**Kick-off: powered leg orthosis for the seated trainer**

We build training machines to order for rehabilitation clinics. Patients with spinal cord injuries need their legs moved, and loaded in a leg press, while seated. We need a motorized leg orthosis that lies beside the leg and moves hip, knee and ankle in one upright plane. We expect twenty a year. It is a premium product, but it can't pay for moulds or dies. We are a small machine shop with three-axis mills and one fitter.

**Needs**
- Adults of about 150 to 190 cm: thigh and shank each set by hand from 385 to 465 mm between joints.
- Training travel: hip 0 to 110 degrees, knee 0 to 120, ankle -20 to 40.
- Torque for 4 s: hip 200 N m, knee 225, ankle 80. Speed in mid-travel: hip 55 degrees a second, knee 50, ankle 80.
- Hold 10 kg at the foot continuously.
- Leg press of 500 N along the line from hip to ankle, over the knee's whole training travel. Most sets use about 150 N.
- Withstand 200 N sideways at the foot.
- No wider than 150 mm, without the cabinet's plugs, and no heavier than 13 kg.
- The controller needs each joint's load, and its angle from the moment of switching on.
- If power fails, the leg must stay up.

**Fits to**
- The frame's post: head 60 x 56 mm, the longer side in the leg's plane, standing 100 mm free. Four M8 on 46 x 24 mm and two 6 mm dowels 40 mm apart across it.
- The sole plate's clamp: 30 mm round, 80 mm clear length.
- The trainer's cabinet, which holds controller, amplifiers and stop relay. It gives 48 V for 700 W of motors, and 24 V and 5 V for smaller loads, through cables that clinic staff plug in and must not be able to mix up.

It works indoors, and will be assessed to IEC 60601-1.

# The design

**What the joints have to carry**

I start with the longest setting that I mean to allow, 472 mm for each link, and a foot tube ending 155 mm beyond the ankle. With 10 kg at the tube's middle the hip sees 98 N x 1.05 m = 103 N m, and the links' own weight adds about 35. The knee sees 57 N m plus about 10. The leg press is worse. With the knee bent 115 degrees it stands 398 mm off the line from hip to ankle, so 500 N asks 199 N m before any weight. The knee therefore has the highest peak and only a moderate continuous load.

**Driving a joint without making it wide**

The obvious drive is a motor and reducer on each joint's axis. A 150 W motor with its encoder is 90 mm long. With a reducer of some 45 mm and half the link it would stand about 160 mm out on one side, and the whole leg may be only 150 mm wide. So I lay the motors in the leg's plane and let each push a crank through a screw jack that swings on trunnions.

In a common jack the screw turns and pushes a tube. The hip rules that out: its pin-to-trunnion distance runs from 84 to 267 mm, so the 183 mm stroke is more than twice the closed length. The screw must slide right through a turning nut, with its tail passing beside the motor. A toothed belt, 9 mm wide, joins the two, and puts the motor 35.3 mm from the screw at knee and ankle and 48.4 mm at the hip.

The screws are 10 mm across. A ball screw of that size carries perhaps 2.5 kN dynamically, which is half a million turns at the hip's continuous load. A planetary roller screw of 11 kN gives (11 / 3.05)³ = 47 million, so I pay for those. Taken as pinned struts with a 9 mm root, the hip's screw buckles at 9.2 kN and the knee's at 12 kN.

Screw force is motor torque x 2π x belt ratio / lead x efficiency:

- Hip, 400 W: 0.75 x 2π x 32/19 / 0.002 x 0.77 = 3.05 kN, and 4.3 kN for 4 s.
- Knee, 150 W: 0.18 x 2π x 36/15 / 0.001 x 0.69 = 1.87 kN, and 5.3 kN for 4 s.
- Ankle, 150 W: the same motor on a 1.5 mm lead gives 1.36 kN, and 2.9 kN for 4 s.

The crank radii are 103, 83 and 82 mm. A crank's lever arm shrinks toward both ends of its travel, so I turn each crank until the stop nearest to dead centre still lies 8 to 13 degrees short of it.

**Measuring the push**

The nut's thrust runs through two needle cages, one on each side of a hardened ring. The lock nut seats on a shoulder that leaves 0.1 mm of end play, so our fitter has nothing to adjust. The ring sits in a 7075 hub, which hangs in its flange by a 2.5 mm web with foil gauges on it. All axial load crosses that web, and the controller gets true screw force whatever the motor's friction. The flange rests on four corner pads only, so that push and pull read alike.

For the angle, a potentiometer sits inside each hollow axle and the far hub cap turns it through a beam coupling. It reads from switch-on, which the motor's encoder can't.

**Hubs and stops**

Each joint has a 20 mm tongue between two crank plates, on two sealed 25 x 37 x 10 mm bearings with 44 mm between their centres. The near outer ring is pressed in and locates the joint. The far one floats, so the pair can't be clamped against itself.

The stops sit past the training travel, at -5 and 120 degrees for the hip, -10 and 130 for the knee and -25 and 45 for the ankle. Four degrees before each at hip and ankle, and seven at the knee, a Hall switch runs off its magnet strip and the motor may only creep. If the drive still stalls against a stop, I reckon on 9 kN. A lug of the 7075 tongue, 10 x 20 mm, takes that; the replaceable stop block astride it is only squeezed.

**Links that change length**

A round telescopic tube would leave the jack hanging outside it. Two flat side plates, 44 mm apart, hold the jack between them on trunnion pins at both sides, and slide along a bar. Four M5 screws clamp the length: at 5 kN each and a friction of 0.15 they hold 3 kN against the 500 N press. They shouldn't carry bending as well, so a rib on each plate runs between the bar's flange and a lip, on PTFE-lined strips. The cross spacer between the plates has two posts that carry the ribs on, and at the longest setting ribs and posts still engage over about 42 mm.

**Making twenty a year**

Plates, blocks and housings are milled from plate, mostly with 6.5 mm inside corners, for a 12 mm cutter. Most are 6061. Bars, blocks, sensors and motor plates are 7075. Dowels carry the joint torque in shear, and slip-fit holes let the plates come off. Nut sleeves and lock nuts are case-hardened and ground, as needles run on them; our mills can't do that, so it must go out. Board covers and the socket box are printed in PA12, which needs no mould. Motors, roller screws, belts, pulleys, bearings, strain gauges and potentiometers are bought.

**Cables and assembly**

The cables of knee and ankle run along the far side, through clips and with slack past the slides, to a box on the bracket. It has six M12 sockets, two for each joint, and no two take the same cable. Each joint's board gathers its sensors on one cable.

Each jack is built on the bench. Its motor goes in after the belt, which its coned pulley then enters. The bracket closes round the hip block and jack. Then bar, cranks and axle go on, then the side plates round the next joint, and so on down to the foot. A motor comes out without opening its nut bearings.

**Against the memo**

- **Lengths:** met, 380 to 472 mm.
- **Travel:** met at all three joints, with 5 degrees or more before each stop.
- **Speed:** not shown under load at knee and ankle. There 50 and 80 degrees a second at the longest lever ask 10,400 and 11,000 rpm, and the motor makes 12,000 unloaded; its drop under load is to be measured. The hip makes 54 at its longest lever and its motor's rated load, but 97 mm/s / 99 mm = 0.98 rad/s, or 56, in mid-travel: met. No creep zone reaches into the training travel.
- **Torque for 4 s:** met at hip and ankle, with 4.3 x 57.2 = 246 N m and 2.9 x 40.3 = 117 at the training travel's shortest levers. In a creep zone the motor has only its rated current toward the stop. Zones of 7 degrees would reach two into the training travel, where that current gives 197 N m at the hip and 55 at the ankle with the toes down. So both joints have zones of 4 degrees, which begin at -5 + 4 = -1 for the hip and at 45 - 4 = 41 for the ankle. Braking within them is to be tested, and so is the switching point, which has one degree to spare, or 0.4 mm along the strip. The knee misses it past 115 degrees; at 120 it gives 5.3 kN x 38.6 mm = 205 N m. It must push with 5.9 kN, for 228 N m. I assumed the efficiency of 0.69, so the current for that force must be found on the bench; whether motor, amplifier and contacts bear the current is to be tested.
- **Leg press:** not shown to 115 degrees until that efficiency is measured, as 227 N m face 199 + 10 with no further load at the foot; missed in the last five: at 120 the 500 N alone take 204 N m and leave next to nothing for the links' weight. With 5.9 kN, 24 N m are left for about 10. Long sets at 500 N may also bring the knee motor to its thermal limit; to be tested.
- **10 kg at the foot:** met at the hip, open at the knee. The hip needs about 138 N m and has at least 174. The knee needs about 67 and has 72 at its worst place, too close for estimates: its continuous force is to be measured.
- **200 N sideways:** missed while the hip's drive works hard. The side force alone puts 200 x 1.10 / 0.044 = 5.0 kN on each hip bearing, against 5.6 static. With half the jack's continuous force in line the sum is 6.5, which is over. The hip needs bearings for over 5.0 + 4.3 / 2 = 7.2 kN, and the knee, once its jack pushes with 5.9 kN, for over 0.2 x 0.63 / 0.044 + 5.9 / 2 = 5.8; both need larger hubs. The length clamps are in doubt too: by friction alone each side needs 0.2 x 0.91 / 0.04 = 4.6 kN at the thigh and 0.2 x 0.44 / 0.04 = 2.2 at the shank, and has 1.5. Unless the plates' bending can be shown to take the rest, they need more screws.
- **Width:** met, 132 mm from the socket mouths to the pivot screws.
- **Mass:** I estimate 10.5 kg; to be weighed.
- **Post, sole clamp and supply:** met. The pad is 60 x 56 mm and the tube has 92 mm free. The motors come to 700 W at 48 V. The hip jack swings down behind the post and needs its 100 mm.
- **Load and angle signals; cables that can't be mixed up:** met, by gauges, potentiometers and six unlike sockets.
- **Power failure:** partly missed. A spring brake holds the hip. The knee and ankle motors are only shorted, and the loaded knee should sink at about 3 degrees a second. A broken belt, or a power plug pulled at knee or ankle, frees that joint. The knee and ankle motors need spring brakes as well, fed through power plugs with two more contacts, as the motor takes all four; torque and weight are to be worked out. All three belts must reach the tensile safety factors of IEC 60601-1 for parts that wear, which samples pulled to failure must show.
- **IEC 60601-1:** to be tested. No mains enters the leg.
- **Cost:** not costed. The roller screws are the expensive choice.

Two places need a load test first. At the longest setting the guide ribs and posts take about 165 N m over 42 mm, some 3 kN a side. The stop lugs' roots I estimate near 400 MPa against 7075's 500, and the stops have no buffer. Should a lug break, the patient's joint is overbent: they must be widened to the tensile safety factors of IEC 60601-1.

The model that follows has none of these changes yet. Next:

1. Brakes, lugs and proven belts: no release without them.
2. Bearings of hip and knee, which change hubs and cranks, and length clamps proven or given more screws: release waits for these too.
3. Knee current: tested on the bench with motor, amplifier and contacts, before release.

design.py (build123d, millimetres) builds the pieces and their assembly, and ends with product, the parts list, where each made piece names the folder of its shop programs. Its other words: bodies: what moves as one, the first standing still; joins: how the copies of a body hold; joints: a tree, each at 0 in the pose drawn; stops: copies that meet at the end of a range; loops: pins that close a linkage; couples: gears, screws, belts and cables; cables: drawn only; order: each copy with the way it comes from, and how far; show: about six seconds of the product at work; stands: false if it is held, hung or bolted down; mounted: what a wall, door or bench holds; carries: the load of its use; yearly: how many are made in a year; spec: the ratings, loads, sizes and flows of such a product; drives: what moves each axis; tools: tool points with their payload. Part 1 of 4:

FILE: design.py
"""Powered leg orthosis of a seated trainer: hip, knee and ankle, each a crank pushed by a screw jack.

Links are drawn flat: u (X) along the link, v (Y) across it, Z along the joint axes. "near" is the side at -y.
A jack's pieces are drawn round its screw: Z from the trunnion toward the screw's tail, Y toward the motor.
"""
import math
from collections import defaultdict

from build123d import *


# ---------------------------------------------------------------- pose and ranges
HIP_HEIGHT = 213.5  # hip axis above the orthosis's lowest point; the trainer's frame carries the bracket
THIGH, SHANK, FOOT = 440, 460, 155
LINK_RANGE = (380, 472)  # thigh and shank, for statures of 150 to 190 cm
POSE = {"Hip": 39, "Knee": 70, "Ankle": 0}
RANGE = {"Hip": (-5, 120), "Knee": (-10, 130), "Ankle": (-25, 45)}

# ---------------------------------------------------------------- fasteners
# The length clamps' screws have a nylon locking patch; all other threads but those of covers and clips are set with medium threadlocker
PITCH = {2: 0.4, 2.5: 0.45, 3: 0.5, 4: 0.7, 5: 0.8, 8: 1.25}
TAP_DRILL = {2.5: 2.05, 3: 2.5, 4: 3.3, 5: 4.2, 8: 6.8}
CLEAR = {2.5: 2.9, 3: 3.4, 4: 4.5, 5: 5.5}
SINK = 2.24  # countersink of ISO 10642, in diameters
SCREW_TIP = 0.38  # radius of a screw's flat end, in diameters
LEAD_IN = 0.3
DRILL_SLOPE = math.tan(math.radians(90 - 118 / 2))  # of a twist drill's point
DOWEL_D, DOWEL_L, SHORT_DOWEL_L = 4, 16, 12  # hardened: they carry the joints' torque in shear
PIN_OVER, PIN_PRESS = 0.008, 0.02  # an m6 pin's oversize, and the undersize of the hole that holds it
DOWEL_SEAT, DOWEL_SLIP = DOWEL_D - PIN_PRESS, DOWEL_D + 0.03  # pressed into block, bar or spacer; the plates come off
SMALL_DOWEL_D, SMALL_DOWEL_L, SMALL_DOWEL_OUT = 3, 8, 3  # they line up each jack's pieces, and the cross spacers with the guides
SMALL_DOWEL_SEAT, SMALL_DOWEL_SLIP = SMALL_DOWEL_D - PIN_PRESS, SMALL_DOWEL_D + 0.02
DOWEL_SPARE = 1.5  # a blind hole is so much deeper than its dowel goes
SIDE_TAP = 11.5  # thread depth for the plates' M5 screws

# ---------------------------------------------------------------- hubs
HUB_R = 29
TONGUE_W = 20
HEAD_W = 40  # between the crank plates
CRANK_T = 8
CRANK_OUT = HEAD_W / 2 + CRANK_T
BOSS_IN = TONGUE_W / 2 + 0.5  # inner face of a crank plate's boss
BOSS_BORE, BOSS_RELIEF = 29, 1  # the bore centres the spacer until the axle is in; the relief keeps the shoulder off the inner ring
SHOULDER_D = 33  # the bore of what bears on an outer ring
AXLE_D, BEARING_D, BEARING_W = 25, 37, 10  # double row bearing 3805; the hip's pair bears 200 N sideways at the foot
AXLE_BORE = AXLE_D + 0.02  # in the tongue
AXLE_R = (AXLE_D - 0.01) / 2  # the axle slides through and clamps the inner rings (g5)
BEARING_SEAT = {True: BEARING_D - 0.02, False: BEARING_D + 0.02}  # the near outer ring is pressed (N7) and locates the joint; the far one slides (G6)
BEARING_FLOAT = 0.3  # room on each side of the far outer ring
BEARING_OUT = CRANK_OUT - 1
BEARING_IN = BEARING_OUT - BEARING_W
RACE_D = 28.5  # what bears on an inner ring
CAP_D, CAP_T, CAP_PCD = 54, 3, 46
CAP_SEAT = 1.5  # metal under the hub screws' heads
CAP_BORE_D = 5  # counterbores of the hub screws
CAP_TAP = 7.5
RING_RECESS_D, DISC_D, DISC_PCD = 38, 36.5, 20
SPIGOT_D = 9
POT_D, POT_L, POT_BUSH, POT_SHAFT = 12.7, 11, 6, 3
POT_BUSH_L = 7
POT_ROOM, POT_SEAT, POT_WALL, POT_NUT_ROOM = 13.5, -16, 3, 16  # inside the axle
AXLE_END = BEARING_OUT - 0.5  # short of the disc, so that its screws clamp rings, spacers and tongue
AXLE_HEAD = 2.5
AXLE_TAP = 6.2
AXLE_SCREW_AT, DIMPLE_D, DIMPLE_DEPTH = 55, 4.2, 1.5  # the tongue's set screw enters a dimple, so many degrees from the axle's window, and clocks it
FAR_CAP_T, FAR_HUB_D, FAR_HUB_T = 4.5, 14, 14.5
COUPLING_D, COUPLING_L, COUPLING_HUB, COUPLING_ROOM = 6.35, 12.7, 4.5, 9  # a beam coupling spares the potentiometer the hub's run-out
HALL_R, HALL_D, HALL_L = 22, 4, 7  # limit switch in the tongue
MAGNET_W, MAGNET_T = 3, 2
CREEP_ZONE = {"Hip": 4, "Knee": 7, "Ankle": 4}  # a strip keeps the switch on until so many degrees before each stop, which lies outside the training travel

# ---------------------------------------------------------------- end stops
STOP_R, STOP_W = 37, 18
STOP_AHEAD = 20  # degrees from the stop pin, at the end of a range, to the middle of the stop block
STOP_WALLS, STOP_LEG_ENDS = (3, 2), (28.8, 27.5)  # each block straddles a lug of the tongue: its front and rear wall, and where they end along the pin
STOP_PLAY, STOP_SEAT = 0.05, 36.8  # behind the lug; the head of the screw that keeps the block on
LUG_W, LUG_TOP, LUG_CORNER_R = 10, 34.3, 1.35  # its flanks are square to the pin's force, 9 kN of stalled drive and leg, so that the block is only squeezed
LUG_RELIEF, LUG_TAP = (28.5, 3), 6.5  # at the loaded root: the place along the pin, and the radius
STOP_PIN_D, STOP_PIN_TIP = 10, 29.5
STOP_NOSE_W, STOP_NOSE_L = 8, 9  # flats, which meet the stop blocks face to face
STOP_FLANGE = (26, 11, 2.5)  # length, width, thickness
STOP_PIN_SCREWS = [(0, -9), (0, 9)]
STOP_PIN_TAP = 7

# ---------------------------------------------------------------- pivots of the jacks
PIVOT_D, PIVOT_L, PIVOT_PCD = 8, 14, 13
PIVOT_FLANGE_D, PIVOT_FLANGE_T = 18, 2
PIVOT_ROOT_R = 0.8  # under the flange, which holds the pin square against the jack's force; the seat's chamfer clears it
PIVOT_PLAY = 0.04
BUSH_D, BUSH_L, BUSH_FLANGE_D, BUSH_WALL = 10, 7.5, 15, 1
BUSH_ROOM = BUSH_WALL + 0.2  # between a plate and what swings beside it

# ---------------------------------------------------------------- crank plates, from their joint toward the foot
CRANK_PIN = {"Hip": (-23, -100.5), "Knee": (-72.5, -40), "Ankle": (-34, 74.5)}
TIP_R = 9.5
HEAD_FRONT, HEAD_TOP, HEAD_R, HEAD_CORNER_V = 66, 12, 20, -13.5
HIP_ARM_ROOT = (19, -33, 6.5)
HEAD_SCREWS = [(57.5, -1.5), (17, -30.5)]
HEAD_DOWELS = [(58, 8), (4.5, -34)]
CORNER_R = 6.5  # inside corners take a 12 mm cutter
CRANK_CLIP = (36, 8, 70)  # the cables' axis and heading on the far plate

# ---------------------------------------------------------------- link bar
BAR_END, BAR_TOP, BAR_STEP, BAR_BOTTOM = 207, 47.5, 36, 28
BAR_BACK, BAR_KNEE_R = 52, 24
RIB_W, RIB_FRONT = 30, 72
CHEEK_R = HUB_R + 0.5
SLOT_R, SLOT_END = 39.5, 26  # the stop blocks pass in this slot
CHANNEL_W, CHANNEL_U, CHANNEL_V, CHANNEL_R = 16, 61, 43, 23.5  # takes the screw's tail
LIP_U, LIP_LOW, LIP_OUT, LIP_RAMP = 157, 24, 18, 8  # lips at the bar's end hook under the plates' guides, and take the link's bending off the clamp screws
GLIDE_BOND = 0.1  # under each strip, set by glass beads in the epoxy
GLIDE_T = 0.5  # PTFE-lined strips on lips and flange let a slackened link slide under its own weight's moment
CLAMP_V = 42
CLAMP_SCREWS = [(170, CLAMP_V), (200, CLAMP_V)]
CLAMP_TAP = 8.5

# ---------------------------------------------------------------- side plates, from the lower joint toward the hip
LINK_W, PLATE_T = 44, 6  # between the plates; one plate
PLATE_OUT = LINK_W / 2 + PLATE_T
PLATE_START, PLATE_LOW, PLATE_EDGE, PLATE_TOP = 52, -20, 13.5, 50.5
PLATE_OUTLINE = [(PLATE_START, PLATE_LOW, 2), (96, PLATE_LOW, 3), (143, PLATE_EDGE, CORNER_R), (319, PLATE_EDGE, 4), (328, 25, 6), (310, PLATE_TOP, 3), (128, PLATE_TOP, 6), (PLATE_START, -5, 2)]
TRUNNION = (156, 29.5)
RAIL = (173, 308)  # the raised face that clamps the bar
GUIDE_END, GUIDE_ROOM, GUIDE_CORNER_R = 295.5, 0.3, 2.5  # the rib below it, which runs between the bar's flange and lip
GUIDE_TAPER = (2.5, 0.5)  # length and depth of the lead-in at its ends
CLAMP_PLAY, SLIDE_PLAY, POST_PLAY = 0.05, 0.1, 0.05  # the cross spacer's posts have so much more play a side than the guides
RAIL_FACE, GUIDE_FACE = HEAD_W / 2 + CLAMP_PLAY, RIB_W / 2 + GUIDE_ROOM
GUIDE_LOW, GUIDE_TOP = BAR_BOTTOM + GLIDE_BOND + GLIDE_T + SLIDE_PLAY, BAR_STEP - GLIDE_BOND - GLIDE_T - SLIDE_PLAY
SLOT = (LINK_RANGE[0] - CLAMP_SCREWS[1][0], LINK_RANGE[1] - CLAMP_SCREWS[0][0])  # the clamp screws' travel
BLOCK_SCREWS = [(59.5, -11), (93, 8.5)]
BLOCK_DOWELS = [(63, -2.5), (94, -2.5)]
SPACER_U, SPACER_T, SPACER_FLOOR = 303, 9, 18
LIP_GROOVE = (LIP_LOW - 0.2, 19.8, 2.1)  # lower side, reach from the link's middle and corner radius of the grooves in which the lips pass the spacer
SPACER_RELIEF = (14, 6)  # width and depth: the knee screw's tail sweeps past here as the leg straightens
SPACER_SCREWS = [(SPACER_U, 21), (SPACER_U, 32)]
SPACER_DOWELS, SPACER_DOWEL_OUT = [(SPACER_U, 16.3)], 2  # blind in the plates
PLATE_CLIPS = [(u, 30.5, 0) for u in (200, 282)]  # the cables' axis and heading on the far plates
PLATE_BOARD = (110.5, 18.5, 36)  # middle and heading of the joint board

# ---------------------------------------------------------------- blocks
NECK_TOP, BLOCK_BACK = 14, 99
NECK_LOW = {"Knee": -17.5, "Ankle": PLATE_LOW}  # the knee's leaves room for the bar at full flexion
KNEE_NOTCH, KNEE_NOTCH_MOUTH = (27, 4.3), (50, NECK_LOW["Knee"])  # behind the flexion stop's lug: the place of its top along the pin, and its radius
KNEE_GROOVE_W, KNEE_GROOVE_V = 13, 22.5  # the screw lies in it at full flexion
KNEE_SPOT_D, KNEE_SPOT_R = 7, 23.5  # a spot face in the groove's floor, square to the axle's set screw, and its distance from the axis
HIP_NECK, HIP_NECK_ANGLE = (-20, 22), -45
HIP_SHOULDER, HIP_BACK, HIP_BEVEL = 75, 117, 5.5
HIP_SCREWS = [(u, v) for u in (80, 110) for v in (-13, 17)]
HIP_DOWELS = [(95, -13), (95, 17)]
LEAD_WAY = {"Hip": (95, 0, 9), "Knee": (81, 5, 7.5), "Ankle": (81, 5, 7.5)}  # the sensor leads' radial passage: how far out they turn to the far side, its direction and its bore
GROMMET_D, GROMMET_BORE, GROMMET_SQUEEZE, LINER_L = 9, 7.4, 0.3, 4.5  # in the far plates, and in the axle's window
LEAD_END = 8  # the passage ends in the axle's bore

# ---------------------------------------------------------------- hip bracket, from the hip axis
BRACKET_W, BRACKET_T = 64, 8
BRACKET_OUT = BRACKET_W / 2 + BRACKET_T
BRACKET_X, BRACKET_Z, BRACKET_R = (28, 111), (-189, -34.5), 8
HIP_TRUNNION = (93, -156)
BASE_X, BASE_Z, BASE_T = (33, 103), -181, 10
BASE_SCREWS = [(49, BASE_Z), (91, BASE_Z)]
BASE_DOWELS, BASE_DOWEL_OUT = [(38.5, BASE_Z), (97.5, BASE_Z)], 4  # blind in the plates; they take the whole leg's moment into the frame
PAD_X, PAD_W, PAD_Z = (43, BASE_X[1]), 56, BRACKET_Z[0] - 1  # the spacer's pad stands proud of the plates' edges, and is bolted on a post of the trainer's frame
# The post is no larger than the pad and stands 100 mm free, as the hip's motor and screw swing down behind it
TABLE_BOLTS, TABLE_DOWELS, TABLE_DOWEL_D = (46, 24), 40, 6  # four M8 and two dowels into the post

# ---------------------------------------------------------------- foot
SOCKET_FRONT, SOCKET_H, SOCKET_POCKET = 63, 38, 52
SOCKET_SCREWS = [(56, -12.5), (56, 12.5)]
SOCKET_DOWELS = [(42.5, -13), (42.5, 13)]
SOCKET_TAP = 7.1
TUBE_D, TUBE_WALL, TUBE_SEAT, TUBE_SCREW_U = 30, 2, 55, 59
ANCHOR_D, ANCHOR_FLATS, ANCHOR_T = 33, 29, 6
ANCHOR_THREAD, ANCHOR_END = 27, 68  # M27 x 1
TUBE_THREAD_L = 15

# ---------------------------------------------------------------- jacks
SCREW_D = 10
SCREW_LEAD = {"Hip": 2, "Knee": 1, "Ankle": 1.5}  # planetary roller screws, as a ball screw this thin would wear out in weeks
SCREW_L = {"Hip": 263, "Knee": 228, "Ankle": 160}
END_BLOCK, END_BEVEL = (-9, 11, 20), 2.5  # front, back, height
END_BOSS_D, END_BOSS, END_VENT_D = 18, 18, 3
END_THREAD, END_THREAD_Z, END_TIP_D, END_TIP_Z, END_PIN_D = 8, 6.5, 6, -3.5, 2.5  # the pin crosses a plain tip beyond the thread, where no pull reaches
JACK_W, JACK_H, JACK_R = LINK_W - 2 * BUSH_ROOM, 44, 9
HIP_JACK_W, HIP_JACK_H, HIP_LOBE_R = 56, 48, 16
NOSE_Z, SENSOR_Z = -58, -53
FLANGE_Z, HOUSING_Z, LOBE_Z, PLATE_Z, TAIL_Z = -47, -42, -32, -12, 10
JACK_SCREWS = [(x, y) for x in (-18, 18) for y in (-15, 15)]
JACK_DOWELS = [(x, -19.4) for x in (-12, 12)]  # pressed into both ends of the housing, they centre sensor and motor plate
JACK_TAP = 6.5
SENSOR_HUB_D, SENSOR_REAR_D, SENSOR_BACK = 33, 32, -39.5
WEB_D, WEB_T = 39.8, 2.5  # the web bends under the screw's force, 45 MPa and 0.3 mV/V a kN, and is left bare of anodising
WEB_R, FOIL_D, FOIL_T = 1, 38.8, 0.3  # its roots, and the gauges' foil
SENSOR_PADS, PAD_RING_D = (15.5, 12, 0.6), 41  # inner corner and height: the flange lies on the housing only at its screws, clear of web and foil, so push and pull read alike
SENSOR_BLANK_D = 54  # over the flange's corners
THRUST_CAGE = (15, 28, 2)  # AXK 1528, one for push and one for pull, 11.3 kN: 157 million turns in the 500 N press, which outlasts the screw
THRUST_RING = (15.5, 30, 5)  # between the cages; it slides into the sensor, where nothing is pressed
THRUST_PLAY = 0.1  # the sleeve's journal is so much longer than ring and cages, so that the seated lock nut never pinches the needles
RING_Z = -47.5
RING_BACK = RING_Z + THRUST_RING[2]
FRONT_RACE_Z, REAR_RACE_Z = RING_Z - THRUST_CAGE[2] - THRUST_PLAY, RING_BACK + THRUST_CAGE[2]  # the faces of lock nut and sleeve
RING_SEAT, CAGE_ROOM = THRUST_RING[1] + 0.02, THRUST_CAGE[1] + 0.3
FINE_PITCH, FINE_RELIEF = 0.75, 1.2  # of the threads of lock nut and shield
LOCK_THREAD, LOCK_NUT_D, LOCK_NUT_T, LOCK_NUT_FLATS, LOCK_NUT_FLAT_L = 14, 27.5, 4, 24, 2  # it seats on a shoulder of the sleeve
SHIELD_THREAD, SHIELD_THREAD_L, SHIELD_FLOOR = 31, 3, (-55.2, -54)  # the shield clamps the thrust ring, and is centred in its seat
SHIELD_BOSS_D, SHIELD_HEX = 21, 19  # the boss has flats for a spanner
GUIDE_BORE, GUIDE_BUSH_D, GUIDE_FLANGE = SCREW_D + 0.08, 14, (19, 0.8)  # the bush stands still, and bears the motor's weight: the greased screw only slides in it, with 70 N at 0.1 m/s
GUIDE_PRESS, PULLEY_PLAY = 0.03, 0.04  # the pulley slides on the nut's flats and is bonded
NEEDLE_BEARING, NEEDLE_D, NEEDLES, CUP_WALL = (30, 37, 12), 2.5, 31, 1  # HK 3012 centres the sleeve and takes the belt's pull
NEEDLE_SEAT = NEEDLE_BEARING[1] - 0.04  # R6
SLEEVE_D, SLEEVE_BORE = NEEDLE_BEARING[0] - 0.01, 10.5  # h5; its cup holds the nut
NUT_D, NUT_THREAD, NUT_FLATS, NUT_FRONT, NUT_L = 24, 22, 22, -38, 30  # roller nut: an M22 x 1 nose, a ground pilot and flats
NUT_THREAD_Z, NUT_PILOT_Z, NUT_Z, NUT_PILOT_PLAY = -35.5, -30, -24, 0.02  # where thread, pilot and flats begin
CAVITY_R, CAVITY_Z, GAUGE_ROOM = 16.8, -25.5, (39.6, 3.5)
NEEDLE_Z = HOUSING_Z + GAUGE_ROOM[1]
NUT_ROOM, TAIL_BORE = (25.5, 5), 13
CRADLE_V, HIP_CRADLE_V, TAIL_BEVEL = 27, 15, 13
BELT_PITCH, BELT_W = 3, 9  # HTD 3M
BELT_SLACK, BELT_TAKE_UP = 1.2, 1.2  # the motor is offered up so far toward the screw, to enter the belt; the length of its slots
BELT_WINDOW_D, BELT_WINDOW_AT = 6, 0.6  # the belt's mesh is seen and its tension tried here, at this part of the way to the motor
BELT_BACK, BELT_LAND = 0.8, 0.38
BELT_TOOTH = [(0.35, 1.15), (0.65, 0.94), (0.88, 0.55), (1.1, 0)]
NUT_PULLEY_W, NUT_PULLEY_FLANGE = 11, 1
PULLEY_Z, PULLEY_HUB_L, PULLEY_FACE, PULLEY_RIM_T = -7, 5, 10.3, 1.2
PULLEY_NOSE_Z, PULLEY_CONE, PULLEY_SCREWS = -25, 2, (0, 90)  # the motor's pulley enters the belt by a cone, and has two set screws
BELT_Z = PULLEY_Z - PULLEY_HUB_L - PULLEY_RIM_T - PULLEY_FACE / 2
MOTOR = {  # diameter, face and length; shaft, screws and their circle, and the teeth of its pulley, the nut's and the belt
    "Small": dict(d=40, z=-5, length=71, shaft=6, screw=3, pcd=32, teeth=15, wheel=36, belt=50),
    "Hip": dict(d=60, z=0, length=131, shaft=8, screw=5, pcd=48, teeth=19, wheel=32, belt=58),
}
for drive in MOTOR.values():  # the belt sets the motor's distance from the screw
    runs, step = BELT_PITCH * (drive["belt"] - (drive["wheel"] + drive["teeth"]) / 2), BELT_PITCH * (drive["wheel"] - drive["teeth"]) / math.tau
    drive["offset"] = round((runs + math.sqrt(runs**2 - 8 * step**2)) / 4, 2)
SHAFT_FLAT = 0.5
SIZE = {"Hip": "Hip", "Knee": "Small", "Ankle": "Small"}
MOTOR_HEAD_ROOM, KEY_HOLE_D = (6.2, 3.4), 6.5  # the small motor's screws are sunk, and put in through the housing
ENCODER, ENCODER_PLATE_T = (30, 41, 17), 1.5
MOTOR_TAB_X, MOTOR_TAB = 17.5, (0.8, 2.8, 8)
RECEPTACLE, BARREL_L, BARREL_Z = (4, 5.5, 9), 9, 6.5  # an insulated flag receptacle covers each tab
HIP_CAP_L, HIP_CAP_TURN, HIP_CAP_PLATE_T = 47, 29, 0.8

# ---------------------------------------------------------------- electrics, all
BOARD, BOARD_T, BOARD_LIFT = (46, 26), 1.6, 2
BOARD_HOLES = [(-10, 0), (10, 0)]
PLUGS = {"trunk": (1, 5), "encoder": (1, -7), "bridge": (-1, -7.8), "angle": (-1, 0.4), "limit": (-1, 8)}  # the end of the board, and the place across it
COVER, COVER_WALL, COVER_R = (70, 31, 11), 1.6, 7
COVER_SHIFT, COVER_EYE = -4.5, (0, 14, 9)  # the cover's middle from the board's; the open eye for passing cables: place, width, height
COVER_END, COVER_NOTCH = COVER_SHIFT + COVER[0] / 2, 17  # the wall that the cables pass, and the place of the bridge's lead in the side
PLUG_Z = BOARD_LIFT + BOARD_T + 1.5
CABLE_D = {"hip motor": 6, "motor": 4, "trunk": 4, "encoder": 3, "bridge": 2}
PINCH = 0.5  # a slot is so much narrower than its cable, and grips the jacket
BOX, BOX_WALL, BOX_AT = (58, 92, 35.5), 2.5, (81, -86)
BOX_POSTS = [(x, y) for x in (-24, 24) for y in (-41, 41)]
BOX_TAP = 5.4
HIP_BOARD = (86, -89, -90)
POWER_X, SIGNAL_X, SOCKET_ROWS, SOCKET_HOLE = -13.5, 13.5, {"Knee": -26, "Ankle": 0, "Hip": 26}, 16.2
SOCKET_THREAD, SOCKET_FLAT, SOCKET_TAIL = 16, 7.3, 13
SOCKETS = {  # coding, contacts, whether they are pins, volts and amps: no two take the same cable
    "Hip power socket": ("L", 5, True, 63, 16), "Knee power socket": ("T", 4, True, 63, 12), "Ankle power socket": ("T", 4, False, 63, 12),
    "Hip signal socket": ("A", 17, False, 30, 1.5), "Knee signal socket": ("A", 12, False, 30, 1.5), "Ankle signal socket": ("A", 12, True, 30, 1.5)}
BOX_EXITS = {  # each cable's slot in the box's front (-1) or rear (1) wall: the wall, the place along it, and the height
    ("Knee", "motor"): (-1, -26, 4), ("Knee", "trunk"): (-1, -19, 9), ("Ankle", "trunk"): (-1, -7, 9), ("Ankle", "motor"): (-1, 0, 4),
    ("Hip", "bridge"): (-1, 8, 2), ("Hip", "hip motor"): (1, 18, 10), ("Hip", "encoder"): (1, 32, 5)}
TIE_W, TIE_T, TIE_HEAD, TIE_BACK = 2.5, 1, (3.6, 5, 4.7), 3  # holds the two cables to a small motor's rear edge, so far from its back
TIED = {name: (*polar((MOTOR["Small"]["d"] + CABLE_D[name]) / 2, angle), CABLE_D[name] / 2) for name, angle in (("motor", -5), ("encoder", 5))}
CLIP_D = {"thigh": 10, "shank": 8}  # they grip four cables on the thigh, and two on the shank
CLIP_W, CLIP_T, CLIP_LEG = 10, 1.2, 8  # the leg runs from the bundle's side to the screw

DOWN = (Align.CENTER, Align.CENTER, Align.MAX)
UP = (Align.CENTER, Align.CENTER, Align.MIN)


# ================================================================ geometry helpers
def polar(r, angle, about=(0, 0)):
    return about[0] + r * math.cos(math.radians(angle)), about[1] + r * math.sin(math.radians(angle))


def heading(p):
    return math.degrees(math.atan2(p[1], p[0]))


def turned(p, angle, about=(0, 0)):
    return polar(math.hypot(*p), heading(p) + angle, about)


def circle_of(pcd, count, first, about=(0, 0)):
    return [polar(pcd / 2, first + k * 360 / count, about) for k in range(count)]


def tangent(a, b):
    """Direction of the outward normal on the line that runs anticlockwise from circle a to circle b (x, y, r)."""
    return heading((b[0] - a[0], b[1] - a[1])) - math.degrees(math.acos((a[2] - b[2]) / math.dist(a[:2], b[:2])))


def blend(point, radius):
    """Rounds the corner of the open sketch that lies at point."""
    fillet(vertices().sort_by_distance((*point, 0))[0], radius)


def corners(*points):
    """A face through corners (x, y), or (x, y, radius) where they are rounded."""
    with BuildSketch() as sketch:
        Polygon(*[p[:2] for p in points], align=None)
        for p in points:
            if len(p) > 2:
                blend(p[:2], p[2])
    return sketch.sketch


def wrap(*circles):
    """The face inside a band laid anticlockwise round circles (x, y, r)."""
    normals = [tangent(a, b) for a, b in zip(circles, circles[1:] + circles[:1])]
    with BuildSketch() as sketch:
        with BuildLine():
            for k, (a, b) in enumerate(zip(circles, circles[1:] + circles[:1])):
                CenterArc(a[:2], a[2], normals[k - 1], (normals[k] - normals[k - 1]) % 360)
                Line(polar(a[2], normals[k], a), polar(b[2], normals[k], b))
        make_face()
    return sketch.sketch


def slab(sketch, z0, z1, mode=Mode.ADD, plane=Plane.XY):
    """Extrudes a flat sketch between two heights of a plane."""
    extrude(plane.offset(z0) * sketch, amount=z1 - z0, dir=plane.z_dir, mode=mode)


def rod(d, z0, z1, at=(0, 0), mode=Mode.ADD):
    with Locations((*at, z0)):
        Cylinder(d / 2, z1 - z0, align=UP, mode=mode)


def spin(profile):
    """Revolves a profile of (radius, z) about Z."""
    revolve(Plane.XZ * corners(*profile), Axis.Z)


def flats(across, z0, z1):
    """Two flats on a turned piece, facing along Y."""
    with BuildSketch() as waste:
        Circle(across)
        Rectangle(2 * across + 1, across, mode=Mode.SUBTRACT)
    slab(waste.sketch, z0, z1, Mode.SUBTRACT)


def on(points, z, side=1):
    """Places on the face at height z, on the upper (1) or lower (-1) side, each looking out of the piece."""
    return [Location((x, y, side * z), (0 if side > 0 else 180, 0, 0)) for x, y in points]


def both(points, z):
    return on(points, z) + on(points, z, -1)


def facing(point, way):
    return Plane(origin=point, z_dir=way).location


def radial(r, angle, z=0):
    return facing((*polar(r, angle), z), (*polar(1, angle), 0))


def drilled(places, d, depth, mouth=0):
    """Holes into the piece, with a 90 degree countersink or lead-in of diameter mouth."""
    with Locations(*places):
        Cylinder(d / 2, depth, align=DOWN, mode=Mode.SUBTRACT)
        if mouth:
            Cone(d / 2, mouth / 2, (mouth - d) / 2, align=DOWN, mode=Mode.SUBTRACT)


def reamed(places, d, depth):
    drilled(places, d, depth, d + 2 * LEAD_IN)


def countersunk(places, m, depth):
    drilled(places, CLEAR[m], depth, SINK * m)


def pilot_depth(m, depth):
    return depth + 2 * PITCH[m]


def tapped(places, m, depth, through=False):
    drilled(places, m, depth)
    if not through:
        drilled(places, TAP_DRILL[m], pilot_depth(m, depth))


def dowel_depth(plate_t, length=DOWEL_L):
    return length - plate_t + DOWEL_SPARE


def clip_reach(link):
    return CLIP_D[link] / 2 + CLIP_LEG


def clip_screw(clip, link):
    return polar(clip_reach(link), clip[2] - 90, clip)


def board_screws(board):
    return [turned(p, board[2], board) for p in BOARD_HOLES]


# ================================================================ what follows from the ranges
def link_angle(joint, angle):
    """Direction of the moving link, seen from its block's neck."""
    return 180 - HIP_NECK_ANGLE - angle if joint == "Hip" else 180 + angle if joint == "Knee" else 180 - angle


def stop_angles(joint):
    low, high = sorted(link_angle(joint, a) for a in RANGE[joint])
    return low - STOP_AHEAD, high + STOP_AHEAD


def stop_places(joint):
    """For each stop: X runs out through its screw, and the pin comes from -Y."""
    return [Rot(0, 0, angle) * Rot(flip, 0, 0) for angle, flip in zip(stop_angles(joint), (180, 0))]


def by_pin(along, across):
    """A place at a stop, measured along and across the pin that lies against it."""
    return turned((along, across), -STOP_AHEAD)


def at_stop(joint, end, p):
    """A place at the first (0) or second (1) stop, in the block's coordinates."""
    return turned((p[0], p[1] if end else -p[1]), stop_angles(joint)[end])


LUG_FRONT = STOP_NOSE_W / 2 + STOP_WALLS[0]
LUG_REAR = LUG_FRONT + LUG_W


def lug_outline(rear=LUG_REAR):
    top = lambda across: (LUG_TOP, (across - LUG_TOP * math.sin(math.radians(STOP_AHEAD))) / math.cos(math.radians(STOP_AHEAD)), LUG_CORNER_R)
    return [by_pin(HUB_R / 2, LUG_FRONT), top(LUG_FRONT), top(rear), by_pin(HUB_R / 2, rear)]


def lug_relief(joint, end):
    """Rounds the loaded root, and runs out in the rim."""
    along, r = LUG_RELIEF
    across = LUG_FRONT - CORNER_R
    root, mouth = by_pin(along, LUG_FRONT - r), by_pin(math.sqrt((HUB_R + CORNER_R)**2 - across**2), across)
    return wrap((*at_stop(joint, end, root), r), (*at_stop(joint, end, mouth), CORNER_R))


def lead_turn(joint):
    return polar(*LEAD_WAY[joint][:2])


def axle_screw_angle(joint):
    return LEAD_WAY[joint][1] + AXLE_SCREW_AT


def hall_place(joint):
    return polar(HALL_R, LEAD_WAY[joint][1])


def magnet_arc(joint):
    """On the far crank: the middle and the span of the limit switch's path between the two creep zones."""
    hand, (low, high) = 1 if joint == "Knee" else -1, RANGE[joint]
    return hand * (LEAD_WAY[joint][1] - link_angle(joint, (low + high) / 2)), high - low - 2 * CREEP_ZONE[joint]


def magnet_groove(joint):
    middle, span = magnet_arc(joint)
    with BuildSketch() as groove:
        with BuildLine(mode=Mode.PRIVATE):
            path = CenterArc((0, 0), HALL_R, middle - span / 2, span)
        SlotArc(path, MAGNET_W + 0.2)
    return groove.sketch


FIXED = {"Hip": "bracket", "Knee": "thigh", "Ankle": "shank"}
MOVING = {"Hip": "thigh bar", "Knee": "shank bar", "Ankle": "foot"}
LINK_BELOW = {"Hip": "thigh", "Knee": "shank"}
BLOCK_NEAR = {"Hip": 1, "Knee": 1, "Ankle": -1}  # the side of each block's Z that is the near one
CRANK_NEAR = {"Hip": -1, "Knee": 1, "Ankle": 1}
RING_TURN = {"Hip": heading(CRANK_PIN["Hip"]) + 45, "Knee": heading(CRANK_PIN["Knee"]) + 45, "Ankle": 45}
HEAD_CORNER = (HEAD_FRONT - HEAD_R, HEAD_CORNER_V, HEAD_R)
HEAD_NORMAL = tangent((*CRANK_PIN["Knee"], TIP_R), HEAD_CORNER)


def head_underside(u):
    """The head's lower face runs on as the knee crank's edge."""
    x, y = polar(HEAD_R, HEAD_NORMAL, HEAD_CORNER)
    return y + (u - x) * math.tan(math.radians(HEAD_NORMAL + 90))


def pivot_screws(at, first):
    return circle_of(PIVOT_PCD, 3, first, at)


def pivot_seat(at, first, z, side, thickness):
    drilled(on([at], z, side), PIVOT_D, thickness, PIVOT_D + 2 * PIVOT_ROOT_R)
    tapped(on(pivot_screws(at, first), z, side), 2.5, thickness, through=True)


# ================================================================ hip bracket
HIP_SCREWS_XZ = [turned(p, HIP_NECK_ANGLE) for p in HIP_SCREWS]
HIP_DOWELS_XZ = [turned(p, HIP_NECK_ANGLE) for p in HIP_DOWELS]
HIP_LEAD_XZ = turned(lead_turn("Hip"), HIP_NECK_ANGLE)
BOX_SCREWS = [(BOX_AT[0] + x, BOX_AT[1] - y) for x, y in BOX_POSTS]


def bracket_plate(side):
    with BuildPart() as plate:
        outline = corners(*[(BRACKET_X[i], BRACKET_Z[k], BRACKET_R) for i, k in ((0, 0), (1, 0), (1, 1), (0, 1))])
        slab(outline, side * BRACKET_W / 2, side * BRACKET_OUT)
        countersunk(on(HIP_SCREWS_XZ + BASE_SCREWS, BRACKET_OUT, side), 5, BRACKET_T)
        reamed(on(HIP_DOWELS_XZ, BRACKET_OUT, side), DOWEL_SLIP, BRACKET_T)
        reamed(on(BASE_DOWELS, -BRACKET_W / 2, -side), DOWEL_SLIP, BASE_DOWEL_OUT + DOWEL_SPARE)
        pivot_seat(HIP_TRUNNION, 180, BRACKET_OUT, side, BRACKET_T)
        if side < 0:  # the far plate carries the hip's board and the socket box
            reamed(on([HIP_LEAD_XZ], BRACKET_OUT, side), GROMMET_D, BRACKET_T)
            tapped(on(BOX_SCREWS + board_screws(HIP_BOARD), BRACKET_OUT, side), 3, BOX_TAP)
    return plate.part


def make_bracket_plate_near():
    return bracket_plate(1)


def make_bracket_plate_far():
    return bracket_plate(-1)


BASE_MID, PAD_MID = sum(BASE_X) / 2, sum(PAD_X) / 2
PAD_T, SPACER_HEIGHT = BASE_Z - BASE_T / 2 - PAD_Z, BASE_Z + BASE_T / 2 - PAD_Z
TABLE_BOLT_PLACES = [facing((PAD_MID + i * TABLE_BOLTS[0] / 2, PAD_Z, k * TABLE_BOLTS[1] / 2), (0, -1, 0)) for i in (-1, 1) for k in (-1, 1)]
TABLE_DOWEL_PLACES = [facing((PAD_MID, PAD_Z, k * TABLE_DOWELS / 2), (0, -1, 0)) for k in (-1, 1)]


def make_bracket_spacer():
    with BuildPart() as spacer:
        with Locations((BASE_MID, BASE_Z)):
            Box(BASE_X[1] - BASE_X[0], BASE_T, BRACKET_W)
        with Locations((PAD_MID, PAD_Z + PAD_T / 2)):
            Box(PAD_X[1] - PAD_X[0], PAD_T, PAD_W)
        tapped(both(BASE_SCREWS, BRACKET_W / 2), 5, SIDE_TAP)
        reamed(both(BASE_DOWELS, BRACKET_W / 2), DOWEL_SEAT, dowel_depth(BASE_DOWEL_OUT, SHORT_DOWEL_L))
        tapped(TABLE_BOLT_PLACES, 8, SPACER_HEIGHT, through=True)
        reamed(TABLE_DOWEL_PLACES, TABLE_DOWEL_D, SPACER_HEIGHT)
    return spacer.part


# ================================================================ blocks: the fixed half of each joint
def tongue(joint, low, top, back):
    with BuildSketch() as sketch:
        Circle(HUB_R)
        for end in (0, 1):
            outline = [(*at_stop(joint, end, p), *p[2:]) for p in lug_outline()]
            add(corners(*(outline if end else outline[::-1])))
            if (joint, end) != ("Knee", 1):
                blend(at_stop(joint, end, by_pin(math.sqrt(HUB_R**2 - LUG_REAR**2), LUG_REAR)), CORNER_R)
        if joint == "Knee":
            along, r = KNEE_NOTCH
            root, crown = (at_stop(joint, 1, by_pin(along, LUG_REAR + k * r)) for k in (0, 1))
            Polygon((0, 0), root, crown, polar(r, tangent((*KNEE_NOTCH_MOUTH, 0), (*crown, r)), crown), KNEE_NOTCH_MOUTH, (back, low), (back, top), (0, top), align=None)
            with Locations(crown):
                Circle(r, mode=Mode.SUBTRACT)
        else:
            Polygon((0, low), (back, low), (back, top), (0, top), align=None)
            blend((math.sqrt(HUB_R**2 - low**2), low), CORNER_R)
        blend((math.sqrt(HUB_R**2 - top**2), top), 10)
        for end in (0, 1):
            add(lug_relief(joint, end), mode=Mode.SUBTRACT)
    return sketch.sketch


def hub_holes(joint, back, width):
    """Axle bore, set screw, the lugs' threads, and the way of the sensor leads."""
    _, angle, d = LEAD_WAY[joint]
    far = -BLOCK_NEAR[joint]
    reamed(both([(0, 0)], TONGUE_W / 2), AXLE_BORE, TONGUE_W / 2)
    tapped([radial(LUG_TOP, a) for a in stop_angles(joint)], 3, LUG_TAP)
    tapped([radial(HUB_R + 1, axle_screw_angle(joint))], 4, HUB_R + 1 - LEAD_END, through=True)
    drilled([radial(back + 1, angle)], d, back + 1 - LEAD_END)
    reamed(on([lead_turn(joint)], width / 2, far), d, width / 2)
    drilled(on([hall_place(joint)], TONGUE_W / 2, far), HALL_D + 0.1, TONGUE_W / 2)


def make_hip_block():
    low, top = HIP_NECK
    with BuildPart() as block:
        slab(tongue("Hip", low, top, HIP_SHOULDER), -TONGUE_W / 2, TONGUE_W / 2)
        slab(corners((HIP_SHOULDER, low), (HIP_BACK - HIP_BEVEL, low), (HIP_BACK, low + HIP_BEVEL), (HIP_BACK, top), (HIP_SHOULDER, top)), -BRACKET_W / 2, BRACKET_W / 2)
        tapped(both(HIP_SCREWS, BRACKET_W / 2), 5, SIDE_TAP)
        reamed(both(HIP_DOWELS, BRACKET_W / 2), DOWEL_SEAT, dowel_depth(BRACKET_T))
        hub_holes("Hip", HIP_BACK, BRACKET_W)
    return block.part


def link_block(joint):
    low = NECK_LOW[joint]
    (u0, v0, _), (u1, v1, _) = PLATE_OUTLINE[-1], PLATE_OUTLINE[-2]
    crest = u0 + (NECK_TOP - v0) * (u1 - u0) / (v1 - v0)  # the wide part follows the plates' sloping edge
    with BuildPart() as block:
        slab(tongue(joint, low, NECK_TOP, crest), -TONGUE_W / 2, TONGUE_W / 2)
        slab(corners((u0, low), (BLOCK_BACK - 3, low), (BLOCK_BACK, low + 2), (BLOCK_BACK, NECK_TOP), (crest, NECK_TOP), (u0, v0)), -LINK_W / 2, LINK_W / 2)
        if joint == "Knee":
            with Locations((0, KNEE_GROOVE_V + HUB_R / 2)):
                Box(2 * HUB_R, HUB_R, KNEE_GROOVE_W, mode=Mode.SUBTRACT)
            drilled([radial(HUB_R, axle_screw_angle(joint))], KNEE_SPOT_D, HUB_R - KNEE_SPOT_R)
        tapped(both(BLOCK_SCREWS, LINK_W / 2), 5, SIDE_TAP)
        reamed(both(BLOCK_DOWELS, LINK_W / 2), DOWEL_SEAT, dowel_depth(PLATE_T))
        hub_holes(joint, BLOCK_BACK, LINK_W)
    return block.part


def make_knee_block():
    return link_block("Knee")


def make_ankle_block():
    return link_block("Ankle")


def make_stop_block():
    """Straddles its lug; its face at -Y meets the flank of the stop pin."""
    (front_end, rear_end), front, rear = STOP_LEG_ENDS, STOP_NOSE_W / 2, LUG_REAR + STOP_WALLS[1]
    with BuildPart() as block:
        with BuildSketch(Plane.XY.offset(-STOP_W / 2)):
            Polygon(*[by_pin(*p) for p in ((front_end, front), (STOP_R, front), (STOP_R, rear), (rear_end, rear), (rear_end, LUG_REAR - 1), (front_end, LUG_FRONT + 1))], align=None)
            Circle(STOP_R, mode=Mode.INTERSECT)
            for across in (front, rear):
                blend(by_pin(math.sqrt(STOP_R**2 - across**2), across), LUG_CORNER_R)
            add(corners(*lug_outline(LUG_REAR + STOP_PLAY)), mode=Mode.SUBTRACT)
        extrude(amount=STOP_W)
        countersunk([radial(STOP_SEAT, 0)], 3, STOP_SEAT - LUG_TOP)
        drilled([radial(STOP_R, 0)], SINK * 3, STOP_R - STOP_SEAT)
    return block.part


# ================================================================ crank plates: the moving half of each joint
def crank_outline(joint):
    hub, tip = (0, 0, HUB_R), (*CRANK_PIN[joint], TIP_R)
    with BuildSketch() as sketch:
        if joint == "Ankle":
            add(wrap(hub, tip))
            add(corners((0, -SOCKET_H / 2), (SOCKET_FRONT, -SOCKET_H / 2, 2), (SOCKET_FRONT, SOCKET_H / 2, 2), (0, SOCKET_H / 2)))
            for v in (-SOCKET_H / 2, SOCKET_H / 2):
                blend((math.sqrt(HUB_R**2 - v**2), v), CORNER_R)
        else:
            add(wrap(hub, tip, HIP_ARM_ROOT if joint == "Hip" else HEAD_CORNER))
            add(corners((0, head_underside(0)), (HEAD_FRONT, head_underside(HEAD_FRONT), HEAD_R), (HEAD_FRONT, HEAD_TOP, 5), (0, HEAD_TOP + 5)))
            blend(polar(HUB_R, 31), CORNER_R)
            if joint == "Hip":
                blend((25, head_underside(25)), CORNER_R)
    return sketch.sketch


def crank_fixings(joint):
    """Screw size, screws and dowels that hold a crank plate to its bar or socket."""
    return (4, SOCKET_SCREWS, SOCKET_DOWELS) if joint == "Ankle" else (5, HEAD_SCREWS, HEAD_DOWELS)


def seat_depth(near):
    return CRANK_OUT - BEARING_IN + (0 if near else BEARING_FLOAT)


def crank_plate(joint, near):
    side = CRANK_NEAR[joint] * (1 if near else -1)
    m, screws, dowels = crank_fixings(joint)
    with BuildPart() as plate:
        slab(crank_outline(joint), side * HEAD_W / 2, side * CRANK_OUT)
        rod(2 * HUB_R, *sorted((side * BOSS_IN, side * HEAD_W / 2)))
        reamed(on([(0, 0)], CRANK_OUT, side), BEARING_SEAT[near], seat_depth(near))
        drilled(on([(0, 0)], CRANK_OUT, side), SHOULDER_D, seat_depth(near) + BOSS_RELIEF)
        reamed(on([(0, 0)], -BOSS_IN, -side), BOSS_BORE, CRANK_OUT - BOSS_IN)
        tapped(on(circle_of(CAP_PCD, 4, RING_TURN[joint]), CRANK_OUT, side), 2.5, CAP_TAP)
        countersunk(on(screws, CRANK_OUT, side), m, CRANK_T)
        reamed(on(dowels, CRANK_OUT, side), DOWEL_SLIP, CRANK_T)
        pivot_seat(CRANK_PIN[joint], heading(CRANK_PIN[joint]), CRANK_OUT, side, CRANK_T)
        if not near:  # the limit switch's magnet, and a cable clip
            slab(magnet_groove(joint), side * BOSS_IN, side * (BOSS_IN + MAGNET_T), Mode.SUBTRACT)
            if joint != "Ankle":
                tapped(on([clip_screw(CRANK_CLIP, LINK_BELOW[joint])], CRANK_OUT, side), 4, CRANK_T, through=True)
    return plate.part


def make_hip_crank_near():
    return crank_plate("Hip", True)


def make_hip_crank_far():
    return crank_plate("Hip", False)


def make_knee_crank_near():
    return crank_plate("Knee", True)


def make_knee_crank_far():
    return crank_plate("Knee", False)


def make_ankle_crank_near():
    return crank_plate("Ankle", True)


def make_ankle_crank_far():
    return crank_plate("Ankle", False)


# ================================================================ the telescopic links
def lip_band(low, high):
    return corners((LIP_U, low), (BAR_END, low), (BAR_END, high), (LIP_U, high))

def make_link_bar():
    with BuildPart() as bar:
        with BuildSketch(Plane.XY.offset(-HEAD_W / 2)):
            add(corners((0, head_underside(0)), (HEAD_FRONT, head_underside(HEAD_FRONT), HEAD_R), (HEAD_FRONT, BAR_STEP, CORNER_R), (BAR_END, BAR_STEP), (BAR_END, BAR_TOP),
                        (BAR_BACK, BAR_TOP, BAR_KNEE_R), (BAR_BACK, HEAD_TOP, CORNER_R), (0, HEAD_TOP)))
            Circle(CHEEK_R, mode=Mode.SUBTRACT)
        extrude(amount=HEAD_W)
        rib = corners((CHANNEL_U, HEAD_CORNER_V), (HEAD_FRONT, HEAD_CORNER_V), (RIB_FRONT, HEAD_TOP), (RIB_FRONT, BAR_BOTTOM, CORNER_R),
                      (LIP_U - LIP_RAMP, BAR_BOTTOM, CORNER_R), (LIP_U, LIP_LOW), (BAR_END, LIP_LOW), (BAR_END, BAR_STEP + 1), (CHANNEL_U, BAR_STEP + 1))
        slab(rib, -RIB_W / 2, RIB_W / 2)
        slab(lip_band(LIP_LOW, BAR_BOTTOM), -LIP_OUT, LIP_OUT)
        channel = corners((CHANNEL_U, -BAR_TOP), (BAR_END + 1, -BAR_TOP), (BAR_END + 1, CHANNEL_V), (CHANNEL_U, CHANNEL_V, CHANNEL_R))
        slab(channel, -CHANNEL_W / 2, CHANNEL_W / 2, Mode.SUBTRACT)
        Cylinder(SLOT_R, 2 * BOSS_IN, mode=Mode.SUBTRACT)
        with BuildSketch(Plane.XZ.offset(-HEAD_CORNER_V)):  # the slot opens through the head's underside
            SlotCenterToCenter(2 * SLOT_END, 2 * BOSS_IN)
        extrude(amount=SLOT_R, mode=Mode.SUBTRACT)
        tapped(both(HEAD_SCREWS, HEAD_W / 2), 5, SIDE_TAP)
        reamed(both(HEAD_DOWELS[:1], HEAD_W / 2), DOWEL_SEAT, dowel_depth(CRANK_T))
        reamed(both(HEAD_DOWELS[1:], HEAD_W / 2), DOWEL_SEAT, HEAD_W / 2)
        tapped(both(CLAMP_SCREWS, HEAD_W / 2), 5, CLAMP_TAP)
        reamed([facing((CHANNEL_U, 0, 0), (1, 0, 0))], STOP_PIN_D, CHANNEL_U - CHEEK_R)
        tapped([facing((CHANNEL_U, v, 0), (1, 0, 0)) for _, v in STOP_PIN_SCREWS], 3, STOP_PIN_TAP)
    return bar.part


STOP_PIN_PROFILE = [(0, STOP_PIN_TIP - CHANNEL_U), (STOP_PIN_D / 2 - 0.3, STOP_PIN_TIP - CHANNEL_U), (STOP_PIN_D / 2 - 0.02, STOP_PIN_TIP - CHANNEL_U + 0.3), (STOP_PIN_D / 2 - 0.02, 0),
                    (STOP_FLANGE[0] / 2, 0), (STOP_FLANGE[0] / 2, STOP_FLANGE[2]), (4.5, STOP_FLANGE[2]), (4.5, 4.5), (4, 5), (0, 5)]


def make_stop_pin():
    with BuildPart() as pin:
        spin(STOP_PIN_PROFILE)
        Box(STOP_FLANGE[1], 2 * STOP_FLANGE[0], 2 * CHANNEL_U, mode=Mode.INTERSECT)
        with BuildSketch(Plane.XY.offset(STOP_PIN_TIP - CHANNEL_U)):
            Circle(STOP_PIN_D)
            Rectangle(2 * STOP_PIN_D, STOP_NOSE_W, mode=Mode.SUBTRACT)
        extrude(amount=STOP_NOSE_L, mode=Mode.SUBTRACT)
        drilled(on(STOP_PIN_SCREWS, STOP_FLANGE[2]), CLEAR[3], STOP_FLANGE[2])
    return pin.part


def clamp_slot():
    with BuildSketch() as slot:
        with Locations((sum(SLOT) / 2, CLAMP_V)):
            SlotOverall(SLOT[1] - SLOT[0] + 5, CLEAR[5])
    return slot.sketch


def side_plate(joint, near):
    side = BLOCK_NEAR[joint] * (1 if near else -1)
    with BuildPart() as plate:
        slab(corners(*PLATE_OUTLINE), side * LINK_W / 2, side * PLATE_OUT)
        low, high = GUIDE_LOW, GUIDE_TOP
        rail = corners((RAIL[0], low), (GUIDE_END, low), (GUIDE_END, high, GUIDE_CORNER_R), (RAIL[1], high), (RAIL[1], PLATE_TOP), (RAIL[0], PLATE_TOP))
        slab(rail, side * RAIL_FACE, side * LINK_W / 2)
        run, rise = GUIDE_TAPER
        guide = corners((RAIL[0], low + rise), (RAIL[0] + run, low), (GUIDE_END - run, low), (GUIDE_END, low + rise), (GUIDE_END, high - rise), (GUIDE_END - run, high), (RAIL[0] + run, high), (RAIL[0], high - rise))
        slab(guide, side * GUIDE_FACE, side * RAIL_FACE)
        chamfer(plate.edges().group_by(Axis.Z)[0 if side > 0 else -1], LEAD_IN)
        slab(clamp_slot(), 0, side * PLATE_OUT, Mode.SUBTRACT)
        countersunk(on(BLOCK_SCREWS, PLATE_OUT, side), 5, PLATE_T)
        countersunk(on(SPACER_SCREWS, PLATE_OUT, side), 4, PLATE_T)
        reamed(on(BLOCK_DOWELS, PLATE_OUT, side), DOWEL_SLIP, PLATE_T)
        reamed(on(SPACER_DOWELS, -LINK_W / 2, -side), SMALL_DOWEL_SLIP, SPACER_DOWEL_OUT + 1)
        pivot_seat(TRUNNION, 90, PLATE_OUT, side, PLATE_T)
        if not near:  # the far plate carries the joint's board and the cables
            reamed(on([lead_turn(joint)], PLATE_OUT, side), GROMMET_D, PLATE_T)
            tapped(on(board_screws(PLATE_BOARD), PLATE_OUT, side), 3, PLATE_T, through=True)
            tapped(on([clip_screw(c, FIXED[joint]) for c in PLATE_CLIPS], PLATE_OUT, side), 4, PLATE_T, through=True)
    return plate.part


def make_thigh_plate_near():
    return side_plate("Knee", True)


def make_thigh_plate_far():
    return side_plate("Knee", False)


def make_shank_plate_near():
    return side_plate("Ankle", True)


def make_shank_plate_far():
    return side_plate("Ankle", False)


def spacer_relief():
    with BuildSketch() as relief:
        with Locations(((PLATE_EDGE + SPACER_FLOOR) / 2, 0)):
            RectangleRounded(SPACER_RELIEF[0], SPACER_RELIEF[0], 4)
    return relief.sketch


def spacer_outline():
    (low, deep, r), chin, crown = LIP_GROOVE, GUIDE_LOW + POST_PLAY, GUIDE_TOP - POST_PLAY
    post = [(SPACER_FLOOR, GUIDE_FACE, 3.5), (low, GUIDE_FACE), (low, deep, r), (chin, deep, r), (chin, GUIDE_FACE), (crown, GUIDE_FACE), (crown, LINK_W / 2), (PLATE_EDGE, LINK_W / 2)]
    return corners(*[(v, -z, *radius) for v, z, *radius in post[::-1]], *post)


def make_cross_spacer():
    """Ties the side plates together; the bar's rib runs between its two posts, whose heads carry on the plates' guides."""
    with BuildPart() as spacer:
        slab(spacer_outline(), SPACER_U - SPACER_T / 2, SPACER_U + SPACER_T / 2, plane=Plane.YZ)
        chamfer([edge for end in spacer.faces().filter_by(Axis.X) for edge in end.edges()], LEAD_IN)
        slab(spacer_relief(), SPACER_U - SPACER_T / 2, SPACER_U - SPACER_T / 2 + SPACER_RELIEF[1], Mode.SUBTRACT, Plane.YZ)
        tapped(both(SPACER_SCREWS, LINK_W / 2), 4, LINK_W / 2, through=True)
        reamed(both(SPACER_DOWELS, LINK_W / 2), SMALL_DOWEL_SEAT, dowel_depth(SPACER_DOWEL_OUT, SMALL_DOWEL_L))
    return spacer.part


# ================================================================ foot
def make_foot_socket():
    with BuildPart() as socket:
        with BuildSketch(Plane.XY.offset(-HEAD_W / 2)):
            Polygon((HUB_R - 3, -SOCKET_H / 2), (SOCKET_FRONT, -SOCKET_H / 2), (SOCKET_FRONT, SOCKET_H / 2), (HUB_R - 3, SOCKET_H / 2), align=None)
            Circle(CHEEK_R, mode=Mode.SUBTRACT)
        extrude(amount=HEAD_W)
        Box(2 * SOCKET_POCKET, 2 * SOCKET_H, ANCHOR_FLATS + 0.2, mode=Mode.SUBTRACT)
        reamed([radial(SOCKET_FRONT, 0)], TUBE_D, SOCKET_FRONT - TUBE_SEAT)
        drilled([radial(SOCKET_FRONT, 0)], ANCHOR_THREAD + 0.2, SOCKET_FRONT - SOCKET_POCKET)
        tapped(both(SOCKET_SCREWS, HEAD_W / 2), 4, SOCKET_TAP)
        reamed(both(SOCKET_DOWELS, HEAD_W / 2), DOWEL_SEAT, HEAD_W / 2)
        tapped([facing((TUBE_SCREW_U, SOCKET_H / 2, 0), (0, 1, 0))], 4, SOCKET_H / 2, through=True)
    return socket.part


ANCHOR_PROFILE = [(0, STOP_PIN_TIP), (ANCHOR_D / 2, STOP_PIN_TIP), (ANCHOR_D / 2, SOCKET_POCKET), (ANCHOR_THREAD / 2 - 0.8, SOCKET_POCKET), (ANCHOR_THREAD / 2 - 0.8, TUBE_SEAT),
                  (ANCHOR_THREAD / 2, TUBE_SEAT), (ANCHOR_THREAD / 2, ANCHOR_END - 0.8), (ANCHOR_THREAD / 2 - 0.8, ANCHOR_END), (0, ANCHOR_END)]


def make_tube_anchor():
    """Along the foot tube, which screws onto it; its nose meets the ankle's stop blocks."""
    with BuildPart() as anchor:
        spin(ANCHOR_PROFILE)
        Box(ANCHOR_FLATS, 2 * ANCHOR_D, 4 * ANCHOR_END, mode=Mode.INTERSECT)
        with BuildSketch():
            Circle(ANCHOR_D)
            RectangleRounded(STOP_W, STOP_NOSE_W, 1, mode=Mode.SUBTRACT)
        extrude(amount=SOCKET_POCKET - ANCHOR_T, mode=Mode.SUBTRACT)
    return anchor.part


TUBE_PROFILE = [(ANCHOR_THREAD / 2, TUBE_SEAT), (TUBE_D / 2 - 0.33, TUBE_SEAT), (TUBE_D / 2 - 0.03, TUBE_SEAT + 0.3), (TUBE_D / 2 - 0.03, SOCKET_FRONT + 0.5), (TUBE_D / 2, SOCKET_FRONT + 1.5),
                (TUBE_D / 2, FOOT - 0.4), (TUBE_D / 2 - 0.4, FOOT), (TUBE_D / 2 - TUBE_WALL, FOOT), (TUBE_D / 2 - TUBE_WALL, TUBE_SEAT + TUBE_THREAD_L), (ANCHOR_THREAD / 2, TUBE_SEAT + TUBE_THREAD_L)]


def make_foot_tube():
    with BuildPart() as tube:
        spin(TUBE_PROFILE)
    return tube.part


# ================================================================ hubs; Z is the joint's axis, toward the near side
def ring_profile(bore, outside, z0, z1, edge=LEAD_IN):
    return [(bore / 2, z0), (outside / 2 - edge, z0), (outside / 2, z0 + edge), (outside / 2, z1 - edge), (outside / 2 - edge, z1), (bore / 2, z1)]


CAP_SCREWS, DISC_SCREWS = circle_of(CAP_PCD, 4, 0), circle_of(DISC_PCD, 4, 45)
CAP_OUT, CAP_HEAD = CRANK_OUT + CAP_T, CRANK_OUT + CAP_SEAT
CAP_PILOT_R = BEARING_SEAT[True] / 2 - 0.02


def pilot_profile(z):
    return [(SHOULDER_D / 2, z), (CAP_PILOT_R - 0.3, z), (CAP_PILOT_R, z + 0.3), (CAP_PILOT_R, CRANK_OUT), (CAP_D / 2, CRANK_OUT)]


AXLE_START = -BEARING_OUT - AXLE_HEAD
AXLE_PROFILE = [(POT_NUT_ROOM / 2, AXLE_START), (RACE_D / 2 - 0.3, AXLE_START), (RACE_D / 2, AXLE_START + 0.3), (RACE_D / 2, -BEARING_OUT), (AXLE_R, -BEARING_OUT),
                (AXLE_R, AXLE_END - 1.5), (AXLE_R - 0.5, AXLE_END), (POT_ROOM / 2 + 0.3, AXLE_END), (POT_ROOM / 2, AXLE_END - 0.3), (POT_ROOM / 2, POT_SEAT),
                (POT_BUSH / 2 + 0.05, POT_SEAT), (POT_BUSH / 2 + 0.05, POT_SEAT - POT_WALL), (POT_NUT_ROOM / 2, POT_SEAT - POT_WALL)]
DIMPLES = [radial(AXLE_R, k * AXLE_SCREW_AT) for k in (-1, 1)]  # one for each hand of block
SPACER_BORE_R = (AXLE_D + 0.1) / 2
AXLE_SPACER_PROFILE = [(SPACER_BORE_R + LEAD_IN, TONGUE_W / 2), *ring_profile(0, RACE_D, TONGUE_W / 2, BEARING_IN, 0.2)[1:5], (SPACER_BORE_R + LEAD_IN, BEARING_IN),
                       (SPACER_BORE_R, BEARING_IN - LEAD_IN), (SPACER_BORE_R, TONGUE_W / 2 + LEAD_IN)]
HUB_RING_PROFILE = [*pilot_profile(BEARING_OUT), (CAP_D / 2, CAP_OUT - 0.4), (CAP_D / 2 - 0.4, CAP_OUT), (RING_RECESS_D / 2, CAP_OUT), (RING_RECESS_D / 2, CRANK_OUT + 1), (SHOULDER_D / 2, CRANK_OUT + 1)]
